**Product**
A walk-behind, battery-powered glazing robot. It grips panes by vacuum, carries them and sets them in place.

**Who needs it, and why**
- Glazing contractors and hire firms, who buy through dealers.
- Heavy panes now take a team of people or a crane. One person should do the job, placing the pane by eye.

**Load and reach**
- 500 kg with the pane 0.75 m ahead of the front wheels; 250 kg at 1.3 m.
- Pane centre up to 3.1 m above the floor.
- Panes upright, or leaning back for sloped glazing. Panes up to 250 kg also from a flat stack 0.15 m high.
- Turn the pane in its own plane, face it 90° to either side, and shift it 40 mm each way.
- Creep at 10 mm/s or less at the pane's grip.

**Travel and size**
- Rough site ground, rain and dust.
- 3.5 km/h without a pane. Climb and hold a 10% ramp unladen.
- Without a pane, pass an opening 1.5 m wide and 2.4 m high.
- At most 3.3 m long and 1,500 kg, for a trailer. A site crane must be able to lift it.

**Duty**
- 6 hours of mixed work on a charge, from a 230 V socket.

**Safety**
- No tipping at 125% of the rated load on firm, level ground.
- Grip to EN 13155, indoors and on building sites.
- If power fails, the pane stays held, an alarm sounds, and the pane can still be lowered.

**Business**
- 150 a year, at a middle price. Hire firms expect repairs with ordinary parts.
- We build welded steel machines. There is no money for casting patterns or moulds, and the assembly crew is small.

The designer's answer:

**What the brief asks of the structure**

A 500 kg pane weighs 4.9 kN. The hard cases are that load at short reach, 250 kg at full reach, and a pane turned aside, which twists everything behind it. I measure along the machine from the front axle, which is the tipping line.

**1. Counterweight instead of front legs**

Legs under the pane would stop it reaching a wall or a low sill, so the machine balances over its front axle.
- At 1,300 kg, with the centre of mass an estimated 643 mm behind the axle, the restoring moment is 836 kg·m.
- The retracted cups stand 1.075 m ahead: 836 / 1.075 = 778 kg to tip.
- Twenty-four 15 kg steel blocks supply 395 kg·m of this. Without them, about 410 kg would tip it.

Two bolt-in outriggers with castors catch a lean. They clear the floor and carry nothing in normal work.

**2. A pivoted boom that telescopes**

A single fixed mast reaching 3.1 m would not pass a 2.4 m opening. A fixed boom with 1.3 m of reach puts the pane 1.52 m from the axle. There 836 / 1.52 = 550 kg tips it, before the longer boom's own weight. So the boom retracts for heavy panes and runs out 600 mm for light ones.

- A 120 mm square tube slides in a 150 mm one, both S355 with 6 mm walls.
- At the front pads a 500 kg pane gives 4.9 kN × 1.27 m = 6.2 kNm, about 67 MPa in the inner tube. Head, wrist and frame add their own weight; with it, the welds' fatigue life has yet to be calculated.
- Eight shimmed acetal pads guide it. At full reach they still lie 615 mm apart.
- An 8 mm plate closes the inner tube's front and ties it to the head's cheeks, so that a pane turned aside doesn't distort the tube.

**3. Lifting and tilting by oil**

Cylinders give these forces in little room and hold on valves. The lift cylinder has a 70 mm bore: 3,848 mm² × 17 MPa = 65 kN.

| Boom | Lever | Available | Needed, with the boom's estimated weight |
|---|---|---|---|
| level | 0.403 m | 26 kNm | about 17 kNm |
| −20° | 0.349 m | 23 kNm | about 17 kNm |

At +65° the lever falls to 0.265 m, but the load's moment halves. The 565 mm stroke leaves about 11 mm at each end, so the boom always rests on oil whose pressure the overload limiter can read.

The tilt covers 135°, too much for a cylinder acting directly on the bracket. A rocker and link keep a lever of at least about 80 mm. The pulling side gives 49 kN × 0.08 m = 3.9 kNm. The pane needs 4.9 kN × 0.603 m = 3.0 kNm, and wrist and frame add an estimated 0.5.

Lift, telescope and tilt have counterbalance valves on both sides of the piston, because the tilt load goes over centre and a hose can burst.

**4. Fine placing at the wrist**

- **Side shift:** two 40 mm bars, 180 mm apart. The pane loads each with 4.9 × 0.472 / 0.18 = 12.9 kN. At a friction of 0.2 that asks about 5.3 kN; the 32 mm cylinder pulls 9.3 kN. The lower bar floats vertically, so a small error in their spacing doesn't bind the carriage.
- **Side turn:** by hand on an upright 40 mm pin, with a plunger that locks it every 45°. Another powered axis would add hoses for a rare move.
- **Rotation:** a self-locking worm slewing drive, rated 500 Nm. That covers a pane gripped 500 / 4,905 = 0.10 m off centre.

A proportional regulator throttles all the oil to 0.1 l/min for the last millimetres.

**5. Six cups on two circuits**

At 70 kPa, and taking 270 mm as effective diameter, each 290 mm cup pulls 4.0 kN: 24 kN for six, or 12 kN in shear at a friction of 0.5. At the worst lean this falls to 12 / √1.25 = 10.7 kN, against 9.8 kN for twice the load. Four cups would hold 7.2 kN and fail.

Each circuit serves three cups on both sides of the hub, with its own pump, reservoir and driver board. A suction valve without current keeps its cups joined to the reservoir.

**6. Wheels, steering and the person behind**

Four 440 mm tyres, paired at the front, carry a bought transaxle. The laden front load is about 1,600 kg against 2,200 kg rated. Two rear wheels turn ±90° under a tiller, on an 80 mm spindle, 60 mm in its taper roller bearings.

A gas spring stands the tiller up, and the machine drives only with it pulled down between 30° and 75°. Letting go sets the brake.

**7. Supply, cables and hoses**

Two 12 V, 100 Ah batteries feed the traction motor and one hydraulic pack. Two cable chains follow the telescope. Their lower runs are 325 and 420 mm, and the stroke unrolls 300. A rotary union with a slip ring passes vacuum and the release signal between the wrist and the endlessly turning frame.

**Making 150 a year without moulds**

- **Structure:** laser-cut S355 plate and sawn hollow section, welded, reamed, then powder coated. Parts stay flat where possible.
- **Covers:** 2 mm DC01 and 4 mm S235, cut and, where needed, bent.
- **Pins:** 25 mm in tempered 42CrMo4 and 40 mm in hardened shaft steel, ground and chromed. Screwed caps hold them, so they come out with a hex key.
- **Ballast:** flame-cut blocks that one person can lift.
- **Bought:** cylinders, valves, transaxle, wheels, slewing drive, cups, pumps and electrical units.

**Assembly and service**

1. Weld and coat the chassis, mast, boom, head, wrist and frame.
2. Pin in the lift cylinder; fit transaxle, wheels, steering and tiller.
3. Load ballast, power pack, electrics and batteries; lay the chassis's leads and hoses; close tail cover, deck and hood.
4. Bolt on the mast and its two boxes; pin on the outer boom.
5. Slide in the inner boom with its pads; fit the tilt linkage and wrist.
6. Add frame, cups, chains and the remaining hoses and harness; bleed, set and proof-load.

The hood comes off with eight screws and the deck with four. The batteries then lift straight out, once their leads and clamp are off.

**Check against the brief**

| Target | Verdict |
|---|---|
| 500 kg at 0.75 m, 250 kg at 1.3 m | reach met: 0.855 and 1.455 m; proof load to be tested |
| Pane centre at 3.1 m | met up to 250 kg: 3.49 m; missed at 500 kg, with the boom retracted: 2.94 m. Question to the buyer: is that enough? If not, the telescope needs a length sensor and a load chart for part strokes, safe for lowering by hand too |
| Upright, leaning back, flat at 0.15 m | met: face down to 45° back with the boom level; extended, the cups reach the floor. At the 0.15 m stack a pane may reach about 0.79 m back from the hub before it meets the bumper |
| Turn, face 90° aside, shift 40 mm | met: endless, ±90°, ±50 mm |
| Creep 10 mm/s | met: about 7.4 mm/s at worst, lowering the raised, extended boom |
| 3.5 km/h | met: 4.0 km/h |
| 10% ramp, unladen | met by calculation: about 180 Nm a hub with 3% rolling drag, 200 rated; the brake holds 300. The margin is thin on soft ground; to be tested |
| Opening 1.5 × 2.4 m | met with the frame turned upright: 1.30 × 2.11 m |
| 3.3 m, 1,500 kg | met: 2.93 m with the tiller upright; 1,300 kg estimated, to be weighed |
| Crane lifting | a bar on the boom and an eye in the head lie either side of the centre of mass; to be tested |
| 6 hours | to be tested: lead-acid batteries should give only about 80% of their 2.4 kWh, which allows 320 W on average; the day's use has to be worked out |
| 230 V charging | met: the charger takes 110 to 240 V; at 15 A, 100 Ah needs at least 7 hours |
| 125% without tipping | met by estimate: 1.56 times retracted, 1.6 extended; to be tested |
| EN 13155 indoors | not shown yet: 10.7 kN against 9.8 is 9% to spare on an assumed friction; to be tested, on wet glass too. If it falls short, the cups must be larger or more |
| EN 13155 on building sites | missed at 500 kg: one circuit holds 5.3 kN. The limiter is set to 250 kg there. For 500 kg each circuit needs six such cups, which hold 10.7 kN against 9.8. At either load the grip has only about 9% to spare on an assumed friction, and has to be tested; the bigger frame's weight, tipping and passage have to be worked out |
| Power failure | reservoirs, alarm cell and hand lowering valve fitted; holding time to be tested. Lowering is not solved for a raised pane: the tilt can't follow without current, so the pane leans forward with the sinking boom, by up to 85°. The tilt needs a hand pump |
| Rain and dust, rough ground | to be tested |
| Repairs with ordinary parts | partly met: bearings, seals, bushes and screws are standard sizes; cylinders and electrical units depend on their suppliers |
| Price; 150 a year with a small crew | not costed; parts, welding and assembly hours have to be added up |

**What stays open**
- Retracted and face down near the floor, the frame would meet the front tyres. Heavy panes therefore come from upright racks. Nothing prevents this contact yet; the automatic stops asked for below must cover it too.
- With the frame turned aside, fully shifted, rotated and strongly tilted all at once, an end post can touch a chain tray or a reservoir. The operator must watch for it. Before release, the machine itself must stop these moves short of contact.
- The side turn may be unlocked only with its axis upright. Leaning, the pane could swing round by its own weight. Before release, the plunger needs an interlock that frees it only with the axis upright, and keeps drive, lift and tilt off while it is out.
- Steering over a 20 mm step by hand may take about 240 N with the tiller halfway down, and 320 N with it at 30°, still to be tested. If that proves true, the tiller must be longer or the steering powered.

The model doesn't yet include the changes named above: it has no length sensor or load chart for the telescope, no automatic stops against contact, no hand pump for the tilt and no interlock on the side turn's plunger, and it still has three cups on each circuit.

design.py (build123d, millimetres) builds the pieces and their assembly, and ends with product, the parts list, where each made piece names the folder of its shop programs. Part 1 of 5:

FILE: design.py
"""Walk-behind glazing robot with six vacuum cups, 500 kg.

x runs across the machine, y toward the tiller, z up; the front axle lies over y = 0.
Pairs are (y, z) in the side view unless a comment says otherwise.
"""
import functools
import math

from build123d import *


SIDES = (-1, 1)
X, Y, Z = (1, 0, 0), (0, 1, 0), (0, 0, 1)
NX, NY, NZ = (-1, 0, 0), (0, -1, 0), (0, 0, -1)
CLEAR = {3: 3.2, 4: 4.5, 5: 5.5, 6: 6.6, 8: 9, 10: 11, 12: 13.5, 16: 17.5}  # ISO 273 holes
SKIN, SKIN_R = 2, 2  # covers: sheet and inside bend radius
PRESS, RING_PRESS = 0.04, 0.01  # interference of bushes and plugs, and of ball bearings
SLIP = 0.4  # play of a tube in the laser-cut hole that it is welded into

# ---- Axes
AXLE = (0, 220)
STEER_Y, STEER_POSE, STEER_LOCK = 1520, 14, 90
PIVOT, LIFT_RANGE = (1380, 1205), (-20, 65)
TELESCOPE = 600
TILT, TILT_RANGE = (-472, 1304), (-90, 45)
SHIFT = 50
TURN_Y, TURN_LOCK = -765, 90
HUB_Z, FRAME_Y, CUP_Y = 1322, -1000, -1075

# ---- Pins and bushes
PIN_D, BIG_PIN_D, PIN_PLAY = 25, 40, 0.06
PIN_SCREW = {PIN_D: 8, BIG_PIN_D: 10}
CAP_D, CAP_T = {PIN_D: 33, BIG_PIN_D: 54}, 4
HUB_D, BUSH_D, BUSH_L = 45, 32, 25  # ISO 4379 bush 25 x 32
BOSS_D, BIG_BUSH_D, BIG_BUSH_L, FLANGE_D, FLANGE_T = 70, 48, 40, 58, 2.5  # flanged bush 40 x 48
DOWEL_D, DOWEL_L = 10, 32
DOWEL_TIGHT, DOWEL_FREE = DOWEL_D - PRESS, DOWEL_D + 0.1
GLAND, GLAND_PITCH, GLAND_H = 16, 1.5, 25  # cable glands

# ---- Chassis
FLOOR_Z, FLOOR_T = 146, 10
BASE = FLOOR_Z + FLOOR_T
WEB_X, WEB_T = 225, 10
WEB_OUT = WEB_X + WEB_T
BODY_X, PANEL_T, ARCH_R = 308, 4, 232
PANEL_REAR = ((925, BASE), (1096, 636))
PANEL_SCREWS = [(930, 555), (886, 447), (797, 446), (705, 340)]
POST_D, POST_L = 20, BODY_X - PANEL_T - WEB_OUT
DECK_Z, DECK_FRONT, DECK_SCREWS = 723, 555, (620, 1030)
WALL_Y, WALL_T = 1130, 10
HEAVY_T = 20
SHELF_Z, TAIL_Y, TAIL_Z = 490, 1590, 664
SHELF_TOP = SHELF_Z + HEAVY_T
TAIL_X = BODY_X - PANEL_T + SKIN
TAIL_SCREWS = [(1257, 575), (1550, 575)]
LUG_X = 42  # half the gap between the lugs that take a cylinder
LUG_W = 2 * (LUG_X + HEAVY_T)
SEAT_Z, SEAT_FRONT, SEAT_STEP, SEAT_REAR, SEAT_X = DECK_Z - HEAVY_T, 1080, 1170, 1380, 128  # the plate under the mast
CROSS_Y, CROSS_W, CROSS_WALL = 290, 80, 4  # takes the outriggers
CROSS_TOP = FLOOR_Z + CROSS_W  # a fitted outrigger's castor clears the floor by 28, less the tyres' sag of 6 to 17
FLOOR_FRONT = CROSS_Y + CROSS_W / 2
PAD_Z, PAD_W = AXLE[1] + 37, 100  # saddle face of the transaxle
SADDLE_BOLTS = [(195, y) for y in (-30, 30)]  # (x, y)
NOSE_Y, BUMPER_T, BUMPER_R, BUMPER_TOP = -258, 4, 4, 305
OUTRIGGER_X, OUTRIGGER_W, OUTRIGGER_Y, OUTRIGGER_BOLTS = 348, 70, (345, 1010), (430, 780)
KEY_HOLE = 20  # lets the outriggers' screws down to the lower wall
SOCKET_L, PEG = 250, (995, 205)  # an outrigger's length in the cross tube
CASTOR_Y, CASTOR_TRAIL, CASTOR_D, CASTOR_H = 920, 30, 100, 72
CASTOR_SCREWS = [(x, y) for x in (-22, 22) for y in (-46, 46)]  # (x, y)
BLOCK = (150, 215, 60)  # ballast
BLOCK_X, STACK_Y, STACK_HIGH, TAIL_STACKS, TAIL_HIGH = 147, 962, 8, (1255, 1475), 2

# ---- Hood: the inside of its top line, and the chamfer and skirt that follow it
HOOD_LINE = [(SEAT_STEP, DECK_Z), (DECK_FRONT, DECK_Z), (325, 688), (82, 610), (-128, 493), (NOSE_Y, 382)]
CHAMFER, SKIRT, HOOD_REAR, NOSE_Z, HOOD_ARCH_R = 54, 36, 1117, 278, 227
HOOD_X = BODY_X - CHAMFER
HOOD_SCREWS = [(1060, 651), (564, 650), (138, 551), (-238, 292)]
DECK_SLOT = (130, 865)  # width and front end

# ---- Wheels
TYRE_R, TYRE_W, RIM_R, WHEEL_X = AXLE[1], 186, 111, (352, 555)
DISC_T, PILOT_D, STUD_PCD, STUDS, STUD_L = 5, 94, 140, 5, 26  # transaxle hub: 5 x M12 on 140, pilot 94
HUB_FACE, HUB_T, HALF_SHAFT_D = sum(WHEEL_X) / 2 - DISC_T, 12, 45  # the hub lies between the twin tyres
REAR_R, REAR_W, REAR_RIM_R, REAR_X, REAR_HUB = 200, 116, 118, 150, 80
WHEEL_BEARING, WHEEL_SPACER = (40, 80, 18), (41, 51)  # 6208, and the tube between the inner rings
REAR_AXLE_D, AXLE_HOLE, AXLE_FILLET, COLLAR_T = 55, 55.2, 4, 7
SPINDLE_D, SPINDLE_FILLET = 80, 6
STEER_BEARING, RACEWAY = (60, 95, 23, 23, 17.5), (45, 41)  # 32012: bore, outside, height, cone, cup; the raceway's radii
HEAD_TUBE_D, HEAD_TUBE_BORE, HEAD_TUBE_Z = 120, 85, (470, 660)
SEAL_D, SEAL_T, SEAL_ROOM, NIPPLE_Z, CONE_SPACER = 75, 10, 16, 565, (61, 71)  # shaft seals 75 x 95 outside the cups
CONE_OUT = STEER_BEARING[2] - STEER_BEARING[4]
CONE_Z = (HEAD_TUBE_Z[0] + SEAL_ROOM - CONE_OUT, HEAD_TUBE_Z[1] - SEAL_ROOM + CONE_OUT)  # the cones' backs
ARM_Z, ARM_W, SPINDLE_FLAT, FLAT_L = 675, 86, 24, HEAVY_T
DUST_D, DUST_H = HEAD_TUBE_D - 4, ARM_Z - CONE_Z[1]
DRAW, STEER_CAP = 1, (80, 10)  # a shaft ends so far short of the stack that its cap clamps

# ---- Tiller. It folds back on a hinge over its arm, and a gas spring stands it up; pairs are (y, z) from that hinge
TILLER_R, TILLER_D, TILLER_WALL, TILLER_TOP, TILLER_LEAN = 240, 57, 3.5, 1360, 15
HINGE_H, TILLER_FOLD, DRIVE_ZONE = 60, 85, (30, 75)  # height over the arm; outside the zone's angles the brake is on
HINGE_Z = ARM_Z + HEAVY_T + HINGE_H
JAW_X, JAW_T, JAW_R, CROWN_Z, CROWN_WAYS = 29, 15, 37, 50, [(s * 15, -5) for s in SIDES]  # CROWN_WAYS: (x, y)
ZONE_SWITCH, ZONE_SWITCH_L, ZONE_GAP = (-52, 0), 35, 1.5
STRUT_FOOT, STRUT_TIP, STRUT_L, STRUT_STROKE, SHOULDER_L = (-165, -33.5), (30, -33.5), 200, 70, 20  # gas spring 8/19
STRUT_X = (JAW_T + SHOULDER_L) / 2
TILLER_END, TILLER_FACE, HORN_Z = 218, 43, 135  # in the head: its top, its front face, the horn button
WING, TILLER_KEYS = ((40, 35, 15, 150), (138, 13, 41, 69)), (90, (54, 74))  # the hand guards' sections: x, half depth, bottom, top; the keys' x and heights

# ---- Supply and drives in the chassis
BATTERY, BATTERY_Y, TERMINAL_X = (330, 172, 220), (431, 608), 135
CLAMP_Y, CLAMP_X, CLAMP_T, LINER_W = sum(BATTERY_Y) / 2, 185, 6, 5
BATTERY_WELL = (BATTERY[0] + 2 * LINER_W, BATTERY_Y[1] - BATTERY_Y[0] + BATTERY[1] + 2 * LINER_W)
PACK_Y, PACK_Z, PACK_X = 772, 240, 190
FLOOR_SCREWS = [*[(s * PACK_X, PACK_Y) for s in SIDES], *[(s * CLAMP_X, y) for s, y in zip(SIDES, BATTERY_Y)]]  # (x, y)
UNITS = {"Traction controller": (-1, (220, 500), (170, 120, 55)), "Main contactor": (-1, (775, 490), (70, 70, 60)),
         "Main fuse": (-1, (775, 600), (110, 60, 36)), "Charger": (1, (220, 500), (170, 130, 70))}  # side, middle, (length, height, depth); none over a battery
UNIT_EAR, STUD_D, STUD_H = 10, 14, 10
TERMINALS = {"Traction controller": {"B+": (65, -40), "B-": (25, -40), "M1": (-40, -40), "M2": (-15, -40), "brake": (-65, 0), "pump": (65, 0),
                                     "coil": (65, 40), "0 V": (20, 40), "logic": (-25, 40), "key": (-65, 40)},
             "Main contactor": {"in": (18, 18), "out": (-18, -18), "pump": (18, -18), "coil": (-18, 18)},
             "Main fuse": {"in": (-38, -15), "key": (0, -15), "out": (38, -15), "charger": (-39, 17), "minus": (-13, 17), "board 1": (13, 17), "board 2": (39, 17)},
             "Charger": {"+": (65, 0), "-": (65, -40), "mains": (20, 45), "earth": (65, 45)}}  # from the unit's middle
INLET, WEB_WAY = (1400, 612, 36), (310, 612)  # mains inlet in the tail cover: y, z, size; its lead's gland in the web
ISOLATOR, ISOLATOR_STUD, ISOLATOR_DEEP = (1160, 480, 44), 12, 30  # battery isolator in the tail cover: y, z, size; its studs from its middle
EARTH, COVER_EARTH, LOCK_T, RING_T = (370, 545), (1490, 550), 0.7, 1  # masked spots on web and tail cover; washer and lug

# ---- Mast
FOOT_TOP = DECK_Z + HEAVY_T
MAST_X, MAST_T, MAST_Y, MAST_LEAN, MAST_WEB_T = 60, 12, (1215, 1375), 8, 10
MAST_OUT = MAST_X + MAST_T
MAST_BOLTS = [(s * 103, y) for s in SIDES for y in (1110, 1235, 1350)]  # (x, y)
MAST_DOWELS = [(-103, 1172), (103, 1292)]  # (x, y)
BOX_Y, BOX_L, BOX_W, BOX_H, BOX_T, BOX_UP = 1265, 270, 173, 275, 3, 12  # the boxes stand over the mast's bolts; their lids reach down to its foot
BOX_LOW = FOOT_TOP + BOX_UP
BOX_Z, BOX_TOP = BOX_LOW + BOX_H / 2, BOX_LOW + BOX_H
BOX_RIM, GASKET_T, GASKET_GAP = (18, 28), 3, 2  # the rim's width at the ends and at the screws
LID_PLAY = 0.4  # at each end of a box, before coating
BOX_HALF, BOX_DEEP = BOX_L / 2 - SKIN - LID_PLAY, BOX_W - SKIN - GASKET_GAP - BOX_T
BOX_SCREWS = [(y, BOX_Z + dz) for y in (1275, 1335) for dz in (-65, 65)]
LID_SCREWS, END_SCREWS = [(dy, dz) for dy in (-110, 110) for dz in (-122, 122)], [(x, 933) for x in (190, 212)]  # END_SCREWS: (x, z)
BOX_WINDOW, WINDOW_R = (-90, 52, 180), 20  # y from the middle, length, height; corners
ENTRY_Y = BOX_Y + BOX_WINDOW[0]
ENTRIES = {"logic": (820, 10), "board 1": (838, 7), "board 2": (854, 7), "stop": (870, 5), "load sensor": (886, 6), "inclinometers": (904, 5),
           "mast valves": (922, 8), "regulator": (938, 5), "head valves": (953, 8), "telescope": (967, 4)}  # z and size of each cable in the entry plate
BOARD, BOARD_HOLES, BOARD_Y, BOARD_DZ, STANDOFF = (160, 90, 1.6), (148, 78), 1290, 50, 12
PLUGS = {"supply": (-58.5, 36), "vacuum": (-22, 36), "valves": (26, 36), "lamp": (59, 36),
         "logic": (-48, -36), "link": (-18, -36), "pendant": (16, -36), "tiller": (46, -36)}  # sockets, from the board's middle
SWITCHES = {"Stop button": (165, 1180, 30), "Key switch": (195, 1270, 22), "Warning lamp": (150, 1345, 22), "Battery gauge": (130, 1228, 30)}  # -x, y, hole
SWITCH_EAR, SWITCH_DEEP = 10, 36
ROOF_GLANDS, FLOOR_GLANDS = [(205, 1315), (205, 1345), (100, 1160)], [(165, 1355), (205, 1355)]  # -x, y
BOX_WAY = (199, 1320, 60)  # hose hole in the valve box's roof: x, y, size
MAST_BLOCK, MAST_PORTS = (84, 160, 60), [(dy, dz) for dy in (-15, 15) for dz in (-45, -15, 15, 45)]  # G1/4
ADAPTOR_H = 12
GUARD_T, GUARD_H, CLAMP_H, GUARD_CLAMPS, GUARD_CABLE = 8, 52, 22, (-136, -28), (8, 11)  # the clamps' x; their bore, from the top edge's middle
LIFT_FOOT, LIFT_EYE = (900, 230), (974, 1180)
LEVEL, LEVEL_PITCH, FOOT_LEVEL_Y, BOOM_LEVEL = (40, 36, 24), 54, 1150, (1300, 1345)  # inclinometers on the mast's foot and on the boom's left cheek

# ---- Boom
BOOM_Z, BOOM_W, BOOM_WALL, BOOM_Y = 1385, 150, 6, (130, 1500)
BOOM_LOW, BOOM_TOP = BOOM_Z - BOOM_W / 2, BOOM_Z + BOOM_W / 2
INNER_W, INNER_Y = 120, (-180, 1475)
BOOM_END_T, BOOM_END_LIP = 8, 8  # the inner boom's end plate, and its ledges for the welds
DRAIN_D, DRAIN_DOWN = 12, 49  # its drain hole reaches just below the tube's floor
PAD, PAD_RAIL, PAD_IN, PAD_SHIM = (96, 120, 8), 22, 65, 0.8  # slide pads, as wide as the inner tube's flats
PAD_PEGS, DRIVER_WAY = [((PAD[0] - PAD_RAIL) / 2, s * 45) for s in SIDES], 12  # across and along, from a pad's middle
CHEEK_X, CHEEK_T, PIVOT_SHIM = BOOM_W / 2, 15, 0.3  # shims take up the tube's tolerance
TELE_FOOT, TELE_EYE = (850, 1245), (10, 1245)
CRANE_BAR, CRANE_BAR_D, CRANE_X, CRANE_T = (985, 1520), 25, 48, 12
TRAY_X, TRAY_W, TRAY_H, TRAY_T, TRAY_Y, TRAY_BARS, TRAY_BAR_T = 145, 100, 85, 3, (160, 1230), (BOOM_Y[0] + PAD_IN, 760), 10
TRAY_BRACKETS = (300, 760)
TRAY_SCREW, CHEEK_SCREW = (1149, 1355), (1241, 1253)
CHAIN_W, CHAIN_H, CHAIN_PITCH, CHAIN_END = 64, 36, 44, 520
CHAIN_ANCHOR, ANCHOR_T, ANCHOR_STUDS = 520, 2, (-15, 15)  # each lower run is longer than half the stroke
TRAY_Z = {-1: BOOM_LOW, 1: BOOM_LOW + 65}
CHAIN_LOW = {s: z + TRAY_T + ANCHOR_T + 0.3 for s, z in TRAY_Z.items()}
CHAINS = {-1: (845, 1672), 1: (940, 1584)}  # side: y of the loop's middle, top

# ---- Head
HEAD_X, HEAD_T = INNER_W / 2, 12
HEAD_OUT = HEAD_X + HEAD_T
HEAD_POST_L = 65
HEAD_REAR, HEAD_LOW, HEAD_TOP, HEAD_WING = 58, 1195, 1540, HEAD_OUT + HEAD_POST_L
SLING_EYE = (-60, 1645, 26)  # takes the sling's second leg, so that the machine hangs level: y, z, size
TILT_FOOT, ROCKER, ROCKER_TIP, LINK_EYE = (205, 1620), (-358, 1338), (-360, 1550), (-505, 1426)
ROCKER_X, LINK_X, LINK_T, EAR_X, EAR_T = 19, 32, 12, 44.5, 15
COVER_Z, COVER_H, COVER_L = 1364, 330, 168
COVER_SCREWS, WING_SCREWS = [(-62, COVER_Z + dz) for dz in (-147, 147)], [(HEAD_REAR + HEAD_T / 2, z) for z in (1216, 1266, 1513)]
PUMP_Y, PUMP_Z, PUMP_PITCH, FILTER_Z, FILTER_PITCH = (-72, 22), 1412, 120, 1305, 52
SUCTION_X, SUCTION_Z, SUCTION, SUCTION_PITCH = 30, 1497, (48, 40, 30), 36  # on the head's back
HEAD_BLOCK, HEAD_PORT_X, HEAD_PORTS = (64, 156, 61), 121, range(-65, 66, 26)  # G1/8
TANK_X, TANK_Y, TANK_Z, TANK_D = 123, (-10, 302), 1616, 82
TANK_SCREWS = [(y, 1553) for y in (5, 55)]
CHAIN_ARM_T, ARM_NIPPLE = 8, (92, 20)  # -x, y
CHEEK_WAY = (-140, 1488, 48)  # hose hole: y, z, size

# ---- Wrist
BACK_Y, BACK_T, BAR_Y, BAR_Z = -540, 15, -603, (1200, 1380)
SHIFT_AT = (BAR_Y, sum(BAR_Z) / 2)
END_X, END_T, BAR_FLOAT = MAST_OUT + FLANGE_T + SHIFT, 15, 1
FORK_Z, CARRIAGE_REAR, CARRIAGE_STEP, CARRIAGE_FRONT, CARRIAGE_LOW = (1123, 1425), -558, -672, TURN_Y + 10, 1112
RAM_W, RAM_GLAND = 63, 40  # compact shift cylinder
RAM_SCREWS = [(BAR_Y + dy, SHIFT_AT[1] + dz) for dy, dz in ((-23, -23), (23, 23))]
GAUGES, GAUGE_D, GAUGE_W = [(-719, 1226), (-719, 1152)], 50, 70
GAUGE_SCREWS = [(y + 27 * s, z + 27 * s) for y, z in GAUGES for s in SIDES]
LOUVRES = (1274, 1298, 1322, 1346)
# Turned aside, the frame stands further out than the guide bars' ends at full side shift.
SWIVEL_L, SWIVEL_OFF, SWIVEL_T, SWIVEL_D = FORK_Z[1] - FORK_Z[0] - 2 * FLANGE_T - 0.5, 125, 15, 250
INDEX_Z, INDEX_R, INDEX_STEP, STOP_R, STOP_D, PLUNGER_LIFT = 1405, 70, 45, 60, 16, 14
PLUNGER_D, PLUNGER_THREAD, PLUNGER_L = 16, 24, HEAVY_T + 4  # its body ends 1 over the index plate
INDEX_HOLE, STOP_HOLE = PLUNGER_D + 0.2, STOP_D - PRESS
SLEW_Y, SLEW_H = TURN_Y - SWIVEL_OFF - SWIVEL_T, 65
RACE_D, RACE_PCD, RACE_BOLTS, RING_PCD, RING_BOLTS = 170, 138, 10, 215, 8
RACE_DOWELS, RING_DOWELS = (RACE_PCD, 2, 180 / RACE_BOLTS), (RING_PCD, 2, 90)  # circle, count, first angle
UNION_D, UNION_BACK, UNION_FACE, UNION_SCREW_X, UNION_ARM, UNION_ARM_T = 50, 38, 92, 38, 130, 4
ROTOR_D, ROTOR_SCREWS, RELEASE_H = 62, [(0, s * 23) for s in SIDES], 24
LEVER_R, LEVER_T, LEVER_LEAN, LEVER_UP, LEVER_THROW = 125, 4, 30, UNION_FACE + UNION_ARM_T + RELEASE_H + 2, 15

# ---- Frame and cups; pairs are (x, z) from the hub
TUBE_W, TUBE_D, TUBE_WALL = 60, 40, 4
RAIL_Z, RUNG_X, COLUMN, ROW, POST_TOP = 162, (175, 478), 645, 342, 482
CLIP_T, CLIP_SIZE = 8, (70, 100)
RAIL_X = COLUMN - TUBE_W / 2 - CLIP_T
CLIP_BOLTS = [(u, v) for u in (-24.5, 24.5) for v in (-39, 39)]
CENTRE_T = 10
WIRE_Z, WIRE_HOLES = 15, (16, 10)  # the release wires pass through rungs and posts
POST_HOLE = (60, 10)  # through the end posts' sides: height over each cup, size
CUP_D, CUP_BOSS, CUP_PORT, ELBOW_L, ELBOW_Z = 290, 33, 68, 50, 39
PORT_X = CUP_PORT + ELBOW_L + 9
RAIL_WAY, FEED_X, CROSS_X = 12, 112, 250  # a circuit's hose goes into its rail from below, and out at the back
LINE, LEDGE = (16, -6), (5.5, 22)  # the two hose runs behind a rail: off its back, and outward from its middle
TRAP_X, TRAP_L, TRAP_EARS = 330, 80, [(s * 20, 19) for s in SIDES]  # line filter
SPLIT_X, SPLIT_L, SPLIT_DEEP, SPLIT_SCREWS = 425, 42, 24, [(s * 7, 14) for s in SIDES]  # distributor
STEM_D, STEM_THREAD, SPRING_D, SPRING_WIRE, SPRING_FREE = 20, 16, 30, 2.5, 28
SLEEVE_D, SLEEVE_L, FLOAT = 30, TUBE_D + 6, 5  # guides a cup's stem, which floats by that much
STEM_HOLE = SLEEVE_D + 0.2
SPRING_L = FRAME_Y - SLEEVE_L / 2 - CUP_Y - CUP_BOSS
STEM_L = SPRING_L + SLEEVE_L
CUPS = [(-COLUMN, ROW, 1), (0, ROW, -1), (COLUMN, ROW, -1), (-COLUMN, -ROW, 1), (0, -ROW, 1), (COLUMN, -ROW, -1)]  # with the port's side

# ---- Cylinders: bore, outside, rod, barrel length, width of foot and of eye, length from eye to piston's far face, stroke.
# The pistons are the stops of telescope and tilt. The lift is stopped by its inclinometers, 10 short of each end, so that it always stands on its oil.
RAM_FLOOR, PISTON, EYE_D = 55, 35, 50
VALVE_H = 28
LIFT_RAM = (70, 80, 40, 745, 82, 82, 754, 565)
LOWERING, LOWERING_THREAD = (0, LIFT_RAM[1] / 2 + VALVE_H, 672), (12, 14)  # the lowering valve's port in the barrel's block; its thread and length
TELE_RAM = (40, 50, 25, 755, 82, 2 * HEAD_X - 1, TELE_FOOT[0] - TELE_EYE[0] - RAM_FLOOR, TELESCOPE)
TILT_RAM = (70, 80, 35, 425, 2 * HEAD_X - 1, 36, 411, 295)

# ---- Screws: standard, thread, length. Class 8.8 or better; those without a lock nut go in with thread locker.
FASTENERS = {
    "Saddle bolt": ("ISO4017", 10, 35), "Mast bolt": ("ISO4017", 16, 40), "Steering bolt": ("ISO4017", 12, 30),
    "Ballast bolt": ("ISO4017", 12, 140), "Ballast rod": ("ROD", 12, 530), "Battery rod": ("ROD", 8, 280),
    "Floor screw": ("ISO4762", 8, 16), "Unit screw": ("ISO4762", 6, 12), "Panel screw": ("ISO7380", 8, 16),
    "Hood screw": ("ISO7380", 6, 16), "Deck screw": ("ISO7380", 5, 12), "Outrigger bolt": ("ISO4762", 10, 16), "Peg screw": ("ISO4017", 10, 16),
    "Castor screw": ("ISO4762", 6, 20), "Box screw": ("ISO7380", 8, 12), "Valve screw": ("ISO4762", 8, 75),
    "Lid screw": ("ISO7380", 5, 16), "Board screw": ("ISO7045", 3, 6), "Switch screw": ("ISO7380", 3, 6), "Clamp screw": ("ISO4762", 4, 30),
    "Tiller screw": ("ISO7380", 8, 20), "Cap screw": ("ISO7380", 8, 20), "Big cap screw": ("ISO7380", 10, 25),
    "Pad screw": ("ISO7380", 10, 12), "Tray screw": ("ISO7380", 6, 8), "Cover screw": ("ISO7380", 8, 16), "Wing screw": ("ISO7380", 6, 16),
    "Pump screw": ("ISO4762", 6, 12), "Suction screw": ("ISO4762", 4, 40), "Head valve screw": ("ISO4762", 6, 16), "Tank screw": ("ISO4762", 6, 12),
    "Chain screw": ("ISO4762", 6, 20), "Ram screw": ("ISO10642", 8, 25), "Rod screw": ("ISO7380", 10, 30), "Gauge screw": ("ISO7380", 4, 12),
    "Race screw": ("ISO4762", 10, 75), "Ring bolt": ("ISO4017", 10, 25), "Union screw": ("ISO4762", 6, 16), "Arm screw": ("ISO4762", 4, 30),
    "Lever screw": ("ISO7380", 6, 10), "Wire screw": ("ISO4762", 4, 5), "Clip bolt": ("ISO4017", 8, 80), "Stem screw": ("ISO7380", 10, 25),
    "Cheek screw": ("ISO7380", 8, 12), "Level screw": ("ISO4762", 6, 12), "Filter screw": ("ISO7380", 4, 8), "Distributor screw": ("ISO4762", 4, 30),
    "Inlet screw": ("ISO7380", 4, 12), "Earth stud": ("ISO7380", 6, 12), "Earth nut": ("ISO10511", 6, 7), "Inlet nut": ("ISO10511", 4, 5), "Chain nut": ("ISO10511", 6, 7),
    "Wheel nut": ("ISO4032", 12, 10.8), "Ballast nut": ("ISO10511", 12, 14.4), "Battery nut": ("ISO10511", 8, 9.2), "Switch nut": ("ISO4035", 12, 6)}
WASHERS = {"Wing washer": (6.4, 18, 1.6), "Tail washer": (8.4, 24, 2), "Stem washer": (10.5, 30, 2.5)}  # ISO 7093
HEADS = {"ISO4017": {4: (7, 2.8), 6: (10, 4), 8: (13, 5.3), 10: (16, 6.4), 12: (18, 7.5), 16: (24, 10)}, "ISO4762": {4: (7, 4), 6: (10, 6), 8: (13, 8), 10: (16, 10)},
         "ISO7380": {3: (5.7, 1.65), 4: (7.6, 2.2), 5: (9.5, 2.75), 6: (10.5, 3.3), 8: (14, 4.4), 10: (17.5, 5.5)},
         "ISO7045": {3: (5.6, 2.4)}, "ISO10642": {8: (17.9, 4.96)}}
NUTS = ("ISO4032", "ISO4035", "ISO10511")
RIVET_NUTS = {"Hood nut": (6, 9, 14, 7), "Castor nut": (6, 9, 14, 7), "Lid nut": (5, 7, 12, 6)}  # thread, hole, length, length of thread
HOOD_HOLE, CASTOR_HOLE, LID_HOLE = (hole for _, hole, _, _ in RIVET_NUTS.values())
UP = (Align.CENTER, Align.CENTER, Align.MIN)


# ================================================================ drawing aids
def piece(make):
    """Builds a piece once, and labels it with its name."""
    @functools.cache
    @functools.wraps(make)
    def made(*name):
        part = make(*name)
        part.label = name[0] if name else make.__name__[5:].replace("_", " ").capitalize()
        return part
    return made


def outline(*corners):
    """A face through the corners (u, v); a third number rounds that corner."""
    spots, ends = [Vector(c[0], c[1]) for c in corners], []
    for k, (corner, b) in enumerate(zip(corners, spots)):
        back, on = (spots[k - 1] - b).normalized(), (spots[(k + 1) % len(spots)] - b).normalized()
        r, half = corner[2] if len(corner) > 2 else 0, math.radians(back.get_angle(on)) / 2
        ends.append([b + back * r / math.tan(half), b + (back + on).normalized() * (r / math.sin(half) - r), b + on * r / math.tan(half)] if r else [b])
    edges = [Edge.make_three_point_arc(*e) for e in ends if len(e) == 3]
    edges += [Edge.make_line(a[-1], b[0]) for a, b in zip(ends, ends[1:] + ends[:1]) if (a[-1] - b[0]).length > 1e-6]
    face = Face(Wire(edges))
    return face if face.normal_at().Z > 0 else -face


def mirrored(*corners):
    """An outline from its half at u > 0."""
    return outline(*corners, *[(-c[0], *c[1:]) for c in reversed(corners)])


def about(datum):
    """A sketch plane in the robot's own sizes that puts the piece's origin on the datum."""
    return Plane(origin=(-datum[0], -datum[1], 0))


def holes(d, spots):
    with Locations(*spots):
        Circle(d / 2, mode=Mode.SUBTRACT)


def window(u0, u1, v0, v1, r):
    add(outline((u0, v0, r), (u1, v0, r), (u1, v1, r), (u0, v1, r)), mode=Mode.SUBTRACT)


def ring(pcd, count, start=0):
    return [(pcd / 2 * math.cos(a), pcd / 2 * math.sin(a)) for a in (math.radians(start + 360 * k / count) for k in range(count))]


def axis(at, way):
    """A place at a point, with its z along way."""
    return Location(Plane(origin=at, z_dir=way, x_dir=Y if abs(Vector(way).normalized().X) > 0.7 else X))


def rod(d, at, way, length, mode=Mode.ADD):
    with Locations(axis(at, way)):
        Cylinder(d / 2, length, align=UP, mode=mode)


def drill(d, at, way, depth):
    rod(d, at, way, depth, Mode.SUBTRACT)


def block(x0, x1, y0, y1, z0, z1, r=0, mode=Mode.ADD):
    add(Solid.extrude(Pos(0, 0, z0) * outline((x0, y0, r), (x1, y0, r), (x1, y1, r), (x0, y1, r)), (0, 0, z1 - z0)), mode=mode)


def spun(*corners, mode=Mode.ADD):
    """Revolves the section (r, z) about z."""
    revolve(Plane.XZ * outline(*corners), Axis.Z, mode=mode)


def box_section(w, h, wall):
    """Cold-formed hollow section, EN 10219."""
    corners = lambda u, v, r: outline((-u, -v, r), (u, -v, r), (u, v, r), (-u, v, r))
    return corners(w / 2, h / 2, 2 * wall) - corners(w / 2 - wall, h / 2 - wall, wall)


def channel(half, high, t, r):
    """Section of a bent channel, its back on v = 0 and its legs up."""
    return outline((-half, high), (-half, 0, r + t), (half, 0, r + t), (half, high), (half - t, high), (half - t, t, r), (t - half, t, r), (t - half, high))


def lowered(line, by):
    """The hood's line, set square inward by that much."""
    ways = [(Vector(b) - Vector(a)).normalized() for a, b in zip(line, line[1:])]
    ins = [Vector(-w.Y, w.X) for w in ways]
    spots = [Vector(p) + (a + b) * by / (1 + a.dot(b)) for p, a, b in zip(line, ins[:1] + ins, ins + ins[-1:])]
    nose = spots[-1] + ways[-1] * (NOSE_Y - spots[-1].X) / ways[-1].X
    return [(HOOD_REAR, spots[0].Y), *[(p.X, p.Y) for p in spots[1:-1]], (nose.X, nose.Y)]


def folded(facets, inside):
    """A strip bent from facet to facet. Each facet's first two corners lie on the bend before it, its last two on the next."""
    facets, bends = [[Vector(p) for p in f] for f in facets], []
    outs = [(f[1] - f[0]).cross(f[2] - f[1]).normalized() for f in facets]
    outs = [n if n.dot(f[0] - Vector(inside)) > 0 else -n for n, f in zip(outs, facets)]
    for one, two, m, n in zip(facets, facets[1:], outs, outs[1:]):
        hinge, angle = m.cross(n).normalized(), m.get_angle(n)
        back = SKIN_R * math.tan(math.radians(angle) / 2)
        one[-2:] = a, b = [p - hinge.cross(m) * back for p in one[-2:]]
        two[:2] = [p + hinge.cross(n) * back for p in two[:2]]
        bends.append(Solid.revolve(Face(Wire.make_polygon([a, b, b + m * SKIN, a + m * SKIN])), angle, Axis(a - m * SKIN_R, hinge)))
    return [Solid.extrude(Face(Wire.make_polygon(f)), n * SKIN) for f, n in zip(facets, outs)] + bends


def arm_outline(a, ra, b, rb):
    """Two round ends joined by straight flanks."""
    a, b = Vector(a), Vector(b)
    way = (b - a).normalized()
    lean = math.degrees(math.acos((ra - rb) / (b - a).length))
    left, right = way.rotate(Axis.Z, lean), way.rotate(Axis.Z, -lean)
    return Face(Wire([Edge.make_three_point_arc(a + left * ra, a - way * ra, a + right * ra), Edge.make_line(a + right * ra, b + right * rb),
                      Edge.make_three_point_arc(b + right * rb, b + way * rb, b + left * rb), Edge.make_line(b + left * rb, a + left * ra)]))


def unit_screws(name):
    _, (y, z), (length, _, _) = UNITS[name]
    return [(y + s * (length / 2 + UNIT_EAR), z) for s in SIDES]


def switch_screws(name):
    """(-x, y) of a switch's two screws."""
    x, y, hole = SWITCHES[name]
    return [(x + s * (hole / 2 + SWITCH_EAR), y) for s in SIDES]


def mast_y(y, z):
    """Where the leaning mast's edge that starts at y stands at height z."""
    return y + (z - FOOT_TOP) * math.tan(math.radians(MAST_LEAN))


HOOD_EDGE, HOOD_HEM = lowered(HOOD_LINE, CHAMFER), lowered(HOOD_LINE, CHAMFER + SKIRT)
PUMP_SCREWS = [(y, z + s * pitch / 2) for z, pitch in ((PUMP_Z, PUMP_PITCH), (FILTER_Z, FILTER_PITCH)) for y in PUMP_Y for s in SIDES]
INLET_SCREWS = [(y + s * (size / 2 + SWITCH_EAR), z) for y, z, size in (INLET, ISOLATOR) for s in SIDES]
BOARD_SCREWS = [(BOARD_Y + s * BOARD_HOLES[0] / 2, BOX_Z + k * BOARD_DZ + t * BOARD_HOLES[1] / 2) for k in SIDES for s in SIDES for t in SIDES]


# ================================================================ chassis
@piece
def make_floor():
    ears = [c for y in OUTRIGGER_BOLTS for c in ((WEB_OUT + 8, y - 35, 10), (OUTRIGGER_X + 30, y - 35, 10), (OUTRIGGER_X + 30, y + 35, 10), (WEB_OUT + 8, y + 35, 10))]
    with BuildPart() as p:
        with BuildSketch():
            add(mirrored((WEB_OUT + 8, FLOOR_FRONT), *ears, (WEB_OUT + 8, WALL_Y + WALL_T + 8)))
            holes(8, FLOOR_SCREWS)
            holes(CLEAR[8], [(s * CLAMP_X, CLAMP_Y) for s in SIDES])
            holes(10, [(s * OUTRIGGER_X, y) for s in SIDES for y in OUTRIGGER_BOLTS])
            holes(CLEAR[12], [(s * BLOCK_X, STACK_Y) for s in SIDES])
            holes(30, [(0, 1050)])  # drain
        extrude(amount=FLOOR_T)
    return p.part


@piece
def make_web():
    nose, notch, cross = NOSE_Y + BUMPER_T, PAD_W / 2 + 0.2, CROSS_W / 2 + 0.2
    with BuildPart() as p:
        with BuildSketch():
            add(outline((nose, BASE), (-notch, BASE), (-notch, PAD_Z + HEAVY_T), (notch, PAD_Z + HEAVY_T), (notch, BASE),
                        (CROSS_Y - cross, BASE), (CROSS_Y - cross, CROSS_TOP + 0.2, 6), (CROSS_Y + cross, CROSS_TOP + 0.2, 6), (CROSS_Y + cross, BASE),
                        (WALL_Y + WALL_T, BASE), (WALL_Y + WALL_T, 400, 40), (1230, SHELF_Z - 8, 40), (TAIL_Y, SHELF_Z - 8), (TAIL_Y, TAIL_Z - 2),
                        (SEAT_STEP, TAIL_Z - 2), (SEAT_STEP, SEAT_Z), (SEAT_FRONT, SEAT_Z), (SEAT_FRONT, DECK_Z), (DECK_FRONT + 20, DECK_Z),
                        (330, 665, 60), (85, 575, 60), (nose, 330)))
            window(380, 660, 215, 400, 40)
            window(760, 1060, 215, 400, 40)
            holes(GLAND, [WEB_WAY])
            holes(6, [EARTH])
            holes(6, [spot for name in ("Traction controller", "Main contactor", "Main fuse") for spot in unit_screws(name)])
        extrude(amount=WEB_T)
        for y in DECK_SCREWS:
            drill(5, (y, DECK_Z, WEB_T / 2), NY, 15)
    return p.part


@piece
def make_cross_tube():
    """An outrigger's peg screw, run into the top wall, holds it in its socket."""
    half = OUTRIGGER_X - OUTRIGGER_BOLTS[0] + OUTRIGGER_Y[0] + SOCKET_L
    with BuildPart() as p:
        extrude(Pos(0, 0, -half) * box_section(CROSS_W, CROSS_W, CROSS_WALL), 2 * half, dir=Z)
        for s in SIDES:
            drill(10, (0, CROSS_W / 2, s * OUTRIGGER_X), NY, CROSS_WALL)
    return p.part


@piece
def make_rear_wall():
    with BuildPart() as p:
        with BuildSketch():
            add(mirrored((WEB_X, 0), (WEB_X, SHELF_Z - BASE)))
        extrude(amount=WALL_T)
    return p.part


@piece
def make_tail_shelf():
    with BuildPart() as p:
        with BuildSketch(about((0, STEER_Y))):
            add(mirrored((WEB_X, WALL_Y), (WEB_X, STEER_Y + HEAD_TUBE_D / 2 + HEAVY_T, 8)))
            holes(HEAD_TUBE_D + SLIP, [(0, STEER_Y)])
            holes(12, [(s * BLOCK_X, y) for s in SIDES for y in TAIL_STACKS])
        extrude(amount=HEAVY_T)
    return p.part


@piece
def make_spine():
    """Carries the lift cylinder's foot and the mast; its rear edge braces the head tube and stops the tiller arm."""
    rear = STEER_Y - ARM_W / 2
    with BuildPart() as p:
        with BuildSketch(about(LIFT_FOOT)):
            add(outline((850, BASE), (WALL_Y, BASE), (WALL_Y, SHELF_TOP), (rear, SHELF_TOP), (rear, SEAT_Z), (SEAT_FRONT + 10, SEAT_Z), (985, 380, 80), (850, 280, 30)))
            holes(PIN_D, [LIFT_FOOT])
        extrude(amount=HEAVY_T)
    return p.part


@piece
def make_mast_seat():
    with BuildPart() as p:
        with BuildSketch(about((0, BOX_Y))):
            add(mirrored((WEB_OUT, SEAT_FRONT), (WEB_OUT, SEAT_STEP), (SEAT_X, SEAT_STEP, 20), (SEAT_X, SEAT_REAR, 10)))
            holes(16, MAST_BOLTS)
            holes(DOWEL_TIGHT, MAST_DOWELS)
        extrude(amount=HEAVY_T)
    return p.part


@piece
def make_axle_pad():
    x = SADDLE_BOLTS[0][0]
    with BuildPart() as p:
        with BuildSketch(about((x, 0))):
            add(outline((x - 25, -PAD_W / 2, 10), (WEB_OUT + 6, -PAD_W / 2), (WEB_OUT + 6, PAD_W / 2), (x - 25, PAD_W / 2, 10)))
            holes(CLEAR[10], SADDLE_BOLTS)
        extrude(amount=HEAVY_T)
    return p.part


@piece
def make_head_tube():
    length, (_, seat, _, _, cup) = HEAD_TUBE_Z[1] - HEAD_TUBE_Z[0], STEER_BEARING
    with BuildPart() as p:
        tube_with_seats(HEAD_TUBE_D, HEAD_TUBE_BORE, length, seat - 2 * PRESS, SEAL_ROOM + cup)
        drill(6, (0, HEAD_TUBE_D / 2, NIPPLE_Z - HEAD_TUBE_Z[0]), NY, HEAD_TUBE_D / 2)
    return p.part


def tube_with_seats(outside, bore, length, seat, deep):
    """A turned tube with a chamfered seat in each end."""
    r, s, b = outside / 2, seat / 2, bore / 2
    half = [(b, deep), (s, deep), (s, 0.5), (s + 0.5, 0), (r - 1, 0), (r, 1)] if deep else [(s, 0.5), (s + 0.5, 0), (r - 1, 0), (r, 1)]
    spun(*half, *[(u, length - v) for u, v in reversed(half)])


@piece
def make_cover_post():
    return cover_post(POST_L)


@piece
def make_head_post():
    return cover_post(HEAD_POST_L)


def cover_post(length):
    r = POST_D / 2
    with BuildPart() as p:
        spun((0, 0), (r - 0.5, 0), (r, 0.5), (r, length - 0.5), (r - 0.5, length), (0, length))
        drill(8, (0, 0, length), NZ, 20)
    return p.part


@piece
def make_bumper():
    """Its returns end just ahead of the tyres and take the hood's front screws."""
    high, screw = BUMPER_TOP - FLOOR_Z, HOOD_SCREWS[-1]
    with BuildPart() as p:
        extrude(channel(BODY_X, 32, BUMPER_T, BUMPER_R), high, dir=Z)
        for s in SIDES:
            drill(HOOD_HOLE, (s * BODY_X, screw[0] - NOSE_Y, screw[1] - FLOOR_Z), (-s, 0, 0), BUMPER_T)
    return p.part


@piece
def make_side_panel():
    top, cross = lowered(HOOD_LINE, CHAMFER + 2), CROSS_W / 2 + 1
    with BuildPart() as p:
        with BuildSketch():
            add(outline((0, BASE), *PANEL_REAR, (PANEL_REAR[1][0], top[0][1]), *top[1:4], (-40, 470), (-40, 400), (0, 400)))
            holes(2 * ARCH_R, [AXLE])
            window(CROSS_Y - cross, CROSS_Y + cross, BASE - 10, CROSS_TOP + 1, 4)
            holes(CLEAR[8], PANEL_SCREWS)
            holes(HOOD_HOLE, HOOD_SCREWS[:-1])
        extrude(amount=PANEL_T)
    return p.part


@piece
def make_hood_top():
    facets = [[(-HOOD_X, *a), (HOOD_X, *a), (HOOD_X, *b), (-HOOD_X, *b)] for a, b in zip(HOOD_LINE[1:], HOOD_LINE[2:])]
    nose = [(HOOD_X, *HOOD_LINE[-1]), (BODY_X, *HOOD_EDGE[-1]), (BODY_X, NOSE_Y, NOSE_Z)]
    with BuildPart() as p:
        add(folded([*facets, [(-HOOD_X, *HOOD_LINE[-1]), *nose, *[(-x, y, z) for x, y, z in nose[:0:-1]]]], (0, 400, 300)))
    return p.part


def hood_chamfer(s):
    rows = list(zip(HOOD_LINE, HOOD_EDGE))
    return folded([[(s * HOOD_X, *a), (s * BODY_X, *b), (s * BODY_X, *d), (s * HOOD_X, *c)] for (a, b), (c, d) in zip(rows, rows[1:])], (0, 400, 300))


@piece
def make_left_hood_chamfer():
    with BuildPart() as p:
        add(hood_chamfer(1))
    return p.part


@piece
def make_right_hood_chamfer():
    with BuildPart() as p:
        add(hood_chamfer(-1))
    return p.part


@piece
def make_hood_skirt():
    with BuildPart() as p:
        with BuildSketch():
            add(outline(*HOOD_EDGE, (NOSE_Y, NOSE_Z), (-200, NOSE_Z), *HOOD_HEM[-2::-1]))
            holes(2 * HOOD_ARCH_R, [AXLE])
            holes(CLEAR[6], HOOD_SCREWS)
        extrude(amount=SKIN)
    return p.part


@piece
def make_deck():
    half, slot = HOOD_X - 1, DECK_SLOT[0] / 2
    rear = [(half, SEAT_STEP), (SEAT_X + 2, SEAT_STEP), (SEAT_X + 2, SEAT_FRONT - 1, 4), (slot, SEAT_FRONT - 1, 6), (slot, DECK_SLOT[1], 25)]
    with BuildPart() as p:
        with BuildSketch(about((0, DECK_FRONT))):
            add(mirrored((half, DECK_FRONT + 1), *rear))
            holes(CLEAR[5], [(s * (WEB_X + WEB_T / 2), y) for s in SIDES for y in DECK_SCREWS])
        extrude(amount=SKIN)
    return p.part


@piece
def make_tail_cover():
    """Built from its top's rear edge, on the middle."""
    half, out, rear, top = TAIL_X, SKIN + SKIN_R, TAIL_Y + 6, TAIL_Z + SKIN
    (y0, z0), (y1, z1) = PANEL_REAR
    side_view = [(y1 + 1, top), (y1 + 1, z1), (y0 + 15, z0 + 40), (1010, z0 + 40), (1140, 315), (1268, 482), (1570, 496), (rear, 560), (rear, top)]
    slot = LUG_W / 2 + 3
    with BuildPart() as p:
        extrude(Plane(origin=(0, 0, 0), x_dir=X, z_dir=Y) * channel(half, 480, SKIN, SKIN_R), rear - y0, dir=NY)
        extrude(Plane.YZ * outline(*[(y - rear, z - top) for y, z in side_view]), half, both=True, mode=Mode.INTERSECT)
        extrude(Plane.YZ * outline((0, 0), (out, 0, out), (out, SHELF_TOP + 4 - top), (SKIN_R, SHELF_TOP + 4 - top), (SKIN_R, -SKIN, SKIN_R), (0, -SKIN)), half - out - 1, both=True)
        cut = mirrored((WEB_OUT + 3, y1 - 10 - rear), (WEB_OUT + 3, SEAT_STEP + 3 - rear, 2), (slot, SEAT_STEP + 3 - rear, 6), (slot, STEER_Y + slot - rear, slot))
        extrude(cut, SKIN, dir=NZ, mode=Mode.SUBTRACT)
        for y, z in TAIL_SCREWS:
            drill(CLEAR[8], (-half, y - rear, z - top), X, 2 * half)
        for y, z, size in (INLET, ISOLATOR):
            drill(size + 0.5, (half, y - rear, z - top), NX, SKIN)
        for y, z in INLET_SCREWS:
            drill(CLEAR[4], (half, y - rear, z - top), NX, SKIN)
        drill(CLEAR[6], (half, COVER_EARTH[0] - rear, COVER_EARTH[1] - top), NX, SKIN)
        drill(20, (0, out, NIPPLE_Z - top), NY, SKIN)  # for the grease gun
    return p.part


@piece
def make_ballast_block():
    with BuildPart() as p:
        with BuildSketch():
            RectangleRounded(*BLOCK[:2], 15)
            holes(14, [(0, 0)])
        extrude(amount=BLOCK[2])
    return p.part


@piece
def make_battery_frame():
    with BuildPart() as p:
        with BuildSketch():
            RectangleRounded(2 * CLAMP_X + 30, BATTERY_WELL[1] + 16, 10)
            holes(CLEAR[8], [(s * CLAMP_X, y - CLAMP_Y) for s in SIDES for y in (CLAMP_Y, BATTERY_Y[s > 0])])
            RectangleRounded(*BATTERY_WELL, 4, mode=Mode.SUBTRACT)
        extrude(amount=CLAMP_T)
    return p.part


@piece
def make_battery_liner():
    """Self-adhesive foam in the frame; it gives to cases up to 4 over size."""
    with BuildPart() as p:
        with BuildSketch():
            RectangleRounded(*BATTERY_WELL, 4)
            with Locations(*[(0, y - CLAMP_Y) for y in BATTERY_Y]):
                RectangleRounded(*BATTERY[:2], 4, mode=Mode.SUBTRACT)
        extrude(amount=CLAMP_T)
    return p.part


@piece
def make_battery_clamp():
    with BuildPart() as p:
        with BuildSketch():
            RectangleRounded(2 * CLAMP_X + 36, 50, 8)
            holes(CLEAR[8], [(s * CLAMP_X, 0) for s in SIDES])
        extrude(amount=CLAMP_T)
    return p.part


@piece
def make_outrigger():
    """Stowed castor up. Turned over and pushed into the cross tube, it holds its castor just clear of the floor."""
    front, half = OUTRIGGER_Y[0], OUTRIGGER_W / 2
    with BuildPart() as p:
        extrude(box_section(OUTRIGGER_W, OUTRIGGER_W, CROSS_WALL), OUTRIGGER_Y[1] - front, dir=Z)
        for y in OUTRIGGER_BOLTS:
            drill(KEY_HOLE, (0, -half, y - front), Y, CROSS_WALL)
            drill(CLEAR[10], (0, half, y - front), NY, CROSS_WALL)
        for x, y in CASTOR_SCREWS:
            drill(CASTOR_HOLE, (x, -half, CASTOR_Y + y - front), Y, CROSS_WALL)
        for s in SIDES:
            drill(10, (s * half, BASE + half - PEG[1], PEG[0] - front), (-s, 0, 0), CROSS_WALL)
    return p.part


@piece
def make_castor_plate():
    with BuildPart() as p:
        block(-32, 32, -56, 56, 0, 4, 6)
        spun((0, 4), (29, 4), (29, 10), (8, 10), (8, 16.2), (12, 16.2), (12, 19), (0, 19))
        for x, y in CASTOR_SCREWS:
            drill(CLEAR[6], (x, y, 0), Z, 4)
    return p.part


@piece
def make_castor_fork():
    with BuildPart() as p:
        spun((8.05, 10.1), (29, 10.1), (29, 16.1, 2), (8.05, 16.1))
        for x in (-21, 18):
            extrude(Plane.YZ.offset(x) * outline((-18, 13), (18, 13), (CASTOR_TRAIL + 13, CASTOR_H + 12, 9), (CASTOR_TRAIL - 9, CASTOR_H + 12, 9)), 3, dir=X)
        rod(12, (-28, CASTOR_TRAIL, CASTOR_H), X, 56)
    return p.part


@piece
def make_castor_wheel():
    r = CASTOR_D / 2
    with BuildPart() as p:
        spun((6.05, -17.5), (14, -17.5), (14, -12), (r - 14, -12), (r - 14, -16), (r, -16, 6), (r, 16, 6), (r - 14, 16), (r - 14, 12), (14, 12), (14, 17.5), (6.05, 17.5))
    return p.part

# ================================================================ wheels and steering
def tyre(r, width, seat, blocks):
    """A hollow tyre about z. Its tread is rows of staggered blocks, or plain ribs."""
    w, bead = width / 2, width / 2 - 18
    flank = [(seat, bead), (seat + 15, bead), (seat + 27, w, 22), (r - 34, w, 30), (r - 15, w * 0.78), (r - 8, w * 0.3)]
    air = [(seat, bead - 10), (seat + 18, bead - 10), (seat + 34, w - 9, 15), (r - 24, w - 14, 20)]
    flipped = lambda half: [(c[0], -c[1], *c[2:]) for c in reversed(half)]
    rows = [(-0.12, 0.12, 0), *[row for a, b, drop in ((0.16, 0.38, 1), (0.42, 0.62, 4), (0.66, 0.85, 9)) for row in ((a, b, drop), (-b, -a, drop))]]
    bands = []
    for k, (start, end, drop) in enumerate(rows):
        top, pitch = r - drop, 360 / max(blocks, 1)
        spot = lambda radius, turn: Vector(radius, 0, start * w).rotate(Axis.Z, pitch * (turn + (k + 1) // 2 / 2))
        rim = [e for j in range(blocks) for e in (
            Edge.make_three_point_arc(spot(top, j - 0.4), spot(top, j), spot(top, j + 0.4)), Edge.make_line(spot(top, j + 0.4), spot(top - 5, j + 0.5)),
            Edge.make_line(spot(top - 5, j + 0.5), spot(top, j + 0.6)))] or [Edge.make_circle(top, Plane.XY.offset(start * w))]
        bands.append(Solid.extrude(Face(Wire(rim), [Wire.make_circle(r - 21 - drop / 3, Plane.XY.offset(start * w))]), (0, 0, (end - start) * w)))
    with BuildPart() as p:
        spun(*flank, *flipped(flank), *flipped(air)[::-1], *air[::-1])
        add(bands)
    return p.part


@piece
def make_front_tyre():
    return tyre(TYRE_R, TYRE_W, RIM_R, 44)


@piece
def make_rear_tyre():
    return tyre(REAR_R, REAR_W, REAR_RIM_R, 0)


def rim_barrel(seat, width, well):
    """Flanges, bead seats and the stepped well of a pressed rim."""
    b = width / 2 - 18
    outer = [(seat + 14, b + 7), (seat + 14, b), (seat, b), (seat, b - 16), ((seat + well) / 2, b - 21), ((seat + well) / 2, b * 0.42), (well, b * 0.42 - 5)]
    inner = [(seat + 11, b + 7), (seat + 11, b + 3), (seat - 3, b + 3, 5), *[(u - 3, v + 1) for u, v in outer[3:]]]
    spun(*outer, *[(c[0], -c[1]) for c in outer[::-1]], *[(c[0], -c[1], *c[2:]) for c in inner], *inner[::-1])


@piece
def make_front_rim():
    """Twin wheel: its disc is dished out past the rim's edge, so that two of them bolt on back to back."""
    face, r = HUB_FACE - WHEEL_X[0], PILOT_D / 2 + 0.1
    with BuildPart() as p:
        rim_barrel(RIM_R, TYRE_W, 99)
        spun((r, face), (86, face, 2), (93, 10), (97, 10), (97, 24), (89.5, face + DISC_T, 6), (r, face + DISC_T))
        for x, y in ring(STUD_PCD, STUDS):
            drill(CLEAR[12], (x, y, face), Z, DISC_T)
    return p.part


@piece
def make_rear_rim():
    seat, wide = WHEEL_BEARING[1] - RING_PRESS, WHEEL_BEARING[2]
    h, bore, hub = REAR_HUB / 2, WHEEL_BEARING[1] / 2 - 3, WHEEL_BEARING[1] / 2 + 8
    with BuildPart() as p:
        rim_barrel(REAR_RIM_R, REAR_W, 100)
        spun((bore, wide - h), (seat / 2, wide - h), (seat / 2, -h), (hub, -h), (hub, -3, 6), (98, -3), (98, 3), (hub, 3, 6), (hub, h), (seat / 2, h), (seat / 2, h - wide), (bore, h - wide))
    return p.part


MOTOR_AT = (124 * math.cos(math.radians(45)), 124 * math.sin(math.radians(45)))  # from the axle


@piece
def make_transaxle():
    """Split gear case with differential, saddles, and axle tubes that carry the wheel bearings close behind the hubs."""
    saddle, end = PAD_Z - AXLE[1], HUB_FACE - HUB_T - 0.5
    with BuildPart() as p:
        extrude(Plane.YZ.offset(-125) * arm_outline((0, 0), 90, MOTOR_AT, 72), 100, dir=X)
        extrude(Plane.YZ.offset(-83) * arm_outline((0, 0), 100, MOTOR_AT, 82), 16, dir=X)
        rod(96, (-162, 0, 0), X, 174)
        rod(70, (-end, 0, 0), X, 2 * end)
        for s in SIDES:
            rod(110, (s * end, 0, 0), (-s, 0, 0), 45)
            block(*sorted((s * 175, s * 240)), -45, 45, saddle - 20, saddle)
            drill(HALF_SHAFT_D + 0.1, (s * end, 0, 0), (-s, 0, 0), end - 50)
            for x, y in SADDLE_BOLTS:
                drill(10, (s * x, y, saddle), NZ, 19)
    return p.part


@piece
def make_drive_motor():
    with BuildPart() as p:
        spun((0, 0), (72, 0), (72, 14), (68, 14), (68, 128), (72, 128), (72, 150, 6), (0, 150))
        block(-25, 25, 60, 88, 90, 126, 4)
    return p.part


@piece
def make_parking_brake():
    with BuildPart() as p:
        spun((0, 0), (56, 0), (56, 35, 6), (0, 35))
    return p.part


@piece
def make_axle_hub():
    """Flange, pilot and studs on a half shaft; built from the inner wheel's face."""
    r, pilot, end = HALF_SHAFT_D / 2, PILOT_D / 2, 55 - HUB_FACE
    with BuildPart() as p:
        spun((0, end), (r, end), (r, -HUB_T), (82, -HUB_T), (82, 0, 2), (pilot, 0), (pilot, 13), (pilot - 1, 14), (0, 14))
        for x, y in ring(STUD_PCD, STUDS):
            rod(12, (x, y, 0), Z, STUD_L)
    return p.part


@piece
def make_steering_spindle():
    """Built from the rear axle's middle. The lower dust cap bridges the fillet of its shoulder."""
    r, j = SPINDLE_D / 2, STEER_BEARING[0] / 2
    foot, shoulder, top = -45, CONE_Z[0] - DUST_H - REAR_R, ARM_Z + HEAVY_T - DRAW - REAR_R
    with BuildPart() as p:
        spun((0, foot), (r - 1, foot), (r, foot + 1), (r, shoulder - 0.5), (r - 0.5, shoulder), (j, shoulder, SPINDLE_FILLET), (j, top - 1), (j - 1, top), (0, top))
        block(-j, j, SPINDLE_FLAT, j + 1, top - FLAT_L, top, mode=Mode.SUBTRACT)
        drill(AXLE_HOLE, (-r, 0, 0), X, 2 * r)
        drill(12, (0, 0, top), NZ, 28)
    return p.part


@piece
def make_rear_axle():
    """The wheels slide on; each cap clamps two inner rings, their spacer and a collar against the shoulder."""
    r, j, shoulder, end = REAR_AXLE_D / 2, (WHEEL_BEARING[0] - PRESS) / 2, REAR_X - REAR_HUB / 2 - COLLAR_T, REAR_X + REAR_HUB / 2 - DRAW
    half = [(0, end), (j - 1, end), (j, end - 1), (j, shoulder, AXLE_FILLET), (r - 0.5, shoulder), (r, shoulder - 0.5)]
    with BuildPart() as p:
        spun(*half, *[(u, -v, *fillet_r) for u, v, *fillet_r in half[::-1]])
        for s in SIDES:
            drill(PIN_SCREW[BIG_PIN_D], (0, 0, s * end), (0, 0, -s), 28)
    return p.part


@piece
def make_axle_collar():
    """Its bevel bridges the fillet of the axle's shoulder."""
    bore, r, bevel = WHEEL_BEARING[0] / 2 + 0.1, REAR_AXLE_D / 2, AXLE_FILLET + 0.2
    with BuildPart() as p:
        spun((bore, bevel), (bore + bevel, 0), (r - 0.5, 0), (r, 0.5), (r, COLLAR_T), (bore, COLLAR_T))
    return p.part


@piece
def make_steering_cup():
    _, outside, _, _, cup = STEER_BEARING
    with BuildPart() as p:
        spun((RACEWAY[0], CONE_OUT), (outside / 2, CONE_OUT), (outside / 2, CONE_OUT + cup), (RACEWAY[1], CONE_OUT + cup))
    return p.part


@piece
def make_steering_cone():
    bore, _, _, cone, _ = STEER_BEARING
    with BuildPart() as p:
        spun((bore / 2, 0), (39, 0), (39, 3), (RACEWAY[0] - 0.05, CONE_OUT), (RACEWAY[1] - 0.05, cone), (bore / 2, cone))
    return p.part


@piece
def make_wheel_bearing_inner():
    with BuildPart() as p:
        sleeve(WHEEL_BEARING[0], 56, WHEEL_BEARING[2])
    return p.part


@piece
def make_wheel_bearing_outer():
    with BuildPart() as p:
        sleeve(56.1, WHEEL_BEARING[1], WHEEL_BEARING[2])
    return p.part


def sleeve(bore, outside, length):
    spun((bore / 2, 0), (outside / 2, 0), (outside / 2, length), (bore / 2, length))


@piece
def make_wheel_spacer():
    with BuildPart() as p:
        tube_with_seats(WHEEL_SPACER[1], WHEEL_SPACER[0], REAR_HUB - 2 * WHEEL_BEARING[2], WHEEL_SPACER[0], 0)
    return p.part


@piece
def make_cone_spacer():
    """Its length sets the bearings' play, so that the bolt can be drawn tight."""
    with BuildPart() as p:
        tube_with_seats(CONE_SPACER[1], CONE_SPACER[0], CONE_Z[1] - CONE_Z[0] - 2 * STEER_BEARING[3], CONE_SPACER[0], 0)
    return p.part


@piece
def make_steering_seal():
    r, b = STEER_BEARING[1] / 2, SEAL_D / 2
    with BuildPart() as p:
        spun((b + 2, 0), (r, 0), (r, SEAL_T), (r - 2.5, SEAL_T), (r - 2.5, 2), (b + 3, 2), (b + 3, SEAL_T - 1), (b + 1, SEAL_T - 1), (b, SEAL_T - 2))
    return p.part


@piece
def make_nipple(name):
    with BuildPart() as p:
        with BuildSketch():
            RegularPolygon(3.5, 6, major_radius=False)
        extrude(amount=3)
        spun((0, -5.5), (3, -5.5), (3, 3), (2, 6), (3.25, 8), (2.5, 10.5), (0, 10.5))
    return p.part


@piece
def make_dust_cap():
    """One at each end of the head tube: a seal runs on its boss, and its bevel bridges the spindle's fillet."""
    bore, boss, r, brim, bevel = STEER_BEARING[0] / 2 + 0.1, SEAL_D / 2, DUST_D / 2, HEAD_TUBE_Z[1] + 1 - CONE_Z[1], SPINDLE_FILLET + 0.2
    with BuildPart() as p:
        spun((bore, 0.5), (bore + 0.5, 0), (boss - 1, 0), (boss, 1), (boss, brim), (r - 0.5, brim), (r, brim + 0.5), (r, DUST_H - 2), (r - 2, DUST_H),
             (bore + bevel, DUST_H), (bore, DUST_H - bevel))
    return p.part


@piece
def make_steering_cap():
    with BuildPart() as p:
        with BuildSketch():
            Circle(STEER_CAP[0] / 2)
            holes(CLEAR[12], [(0, 0)])
        extrude(amount=STEER_CAP[1])
    return p.part


@piece
def make_tiller_arm():
    """The tiller's jaws stop on it, upright and folded."""
    bore, w, end = STEER_BEARING[0] / 2 + 0.15, ARM_W / 2, TILLER_R + 70
    with BuildPart() as p:
        with BuildSketch():
            Circle(STEER_BEARING[0] / 2 + HEAVY_T)
            add(outline((-w, 0), (w, 0), (w, end, 10), (-w, end, 10)))
            add((Face(Wire.make_circle(bore)) - outline((-bore, SPINDLE_FLAT + 0.15), (bore, SPINDLE_FLAT + 0.15), (bore, w), (-bore, w))), mode=Mode.SUBTRACT)
        extrude(amount=HEAVY_T)
    return p.part
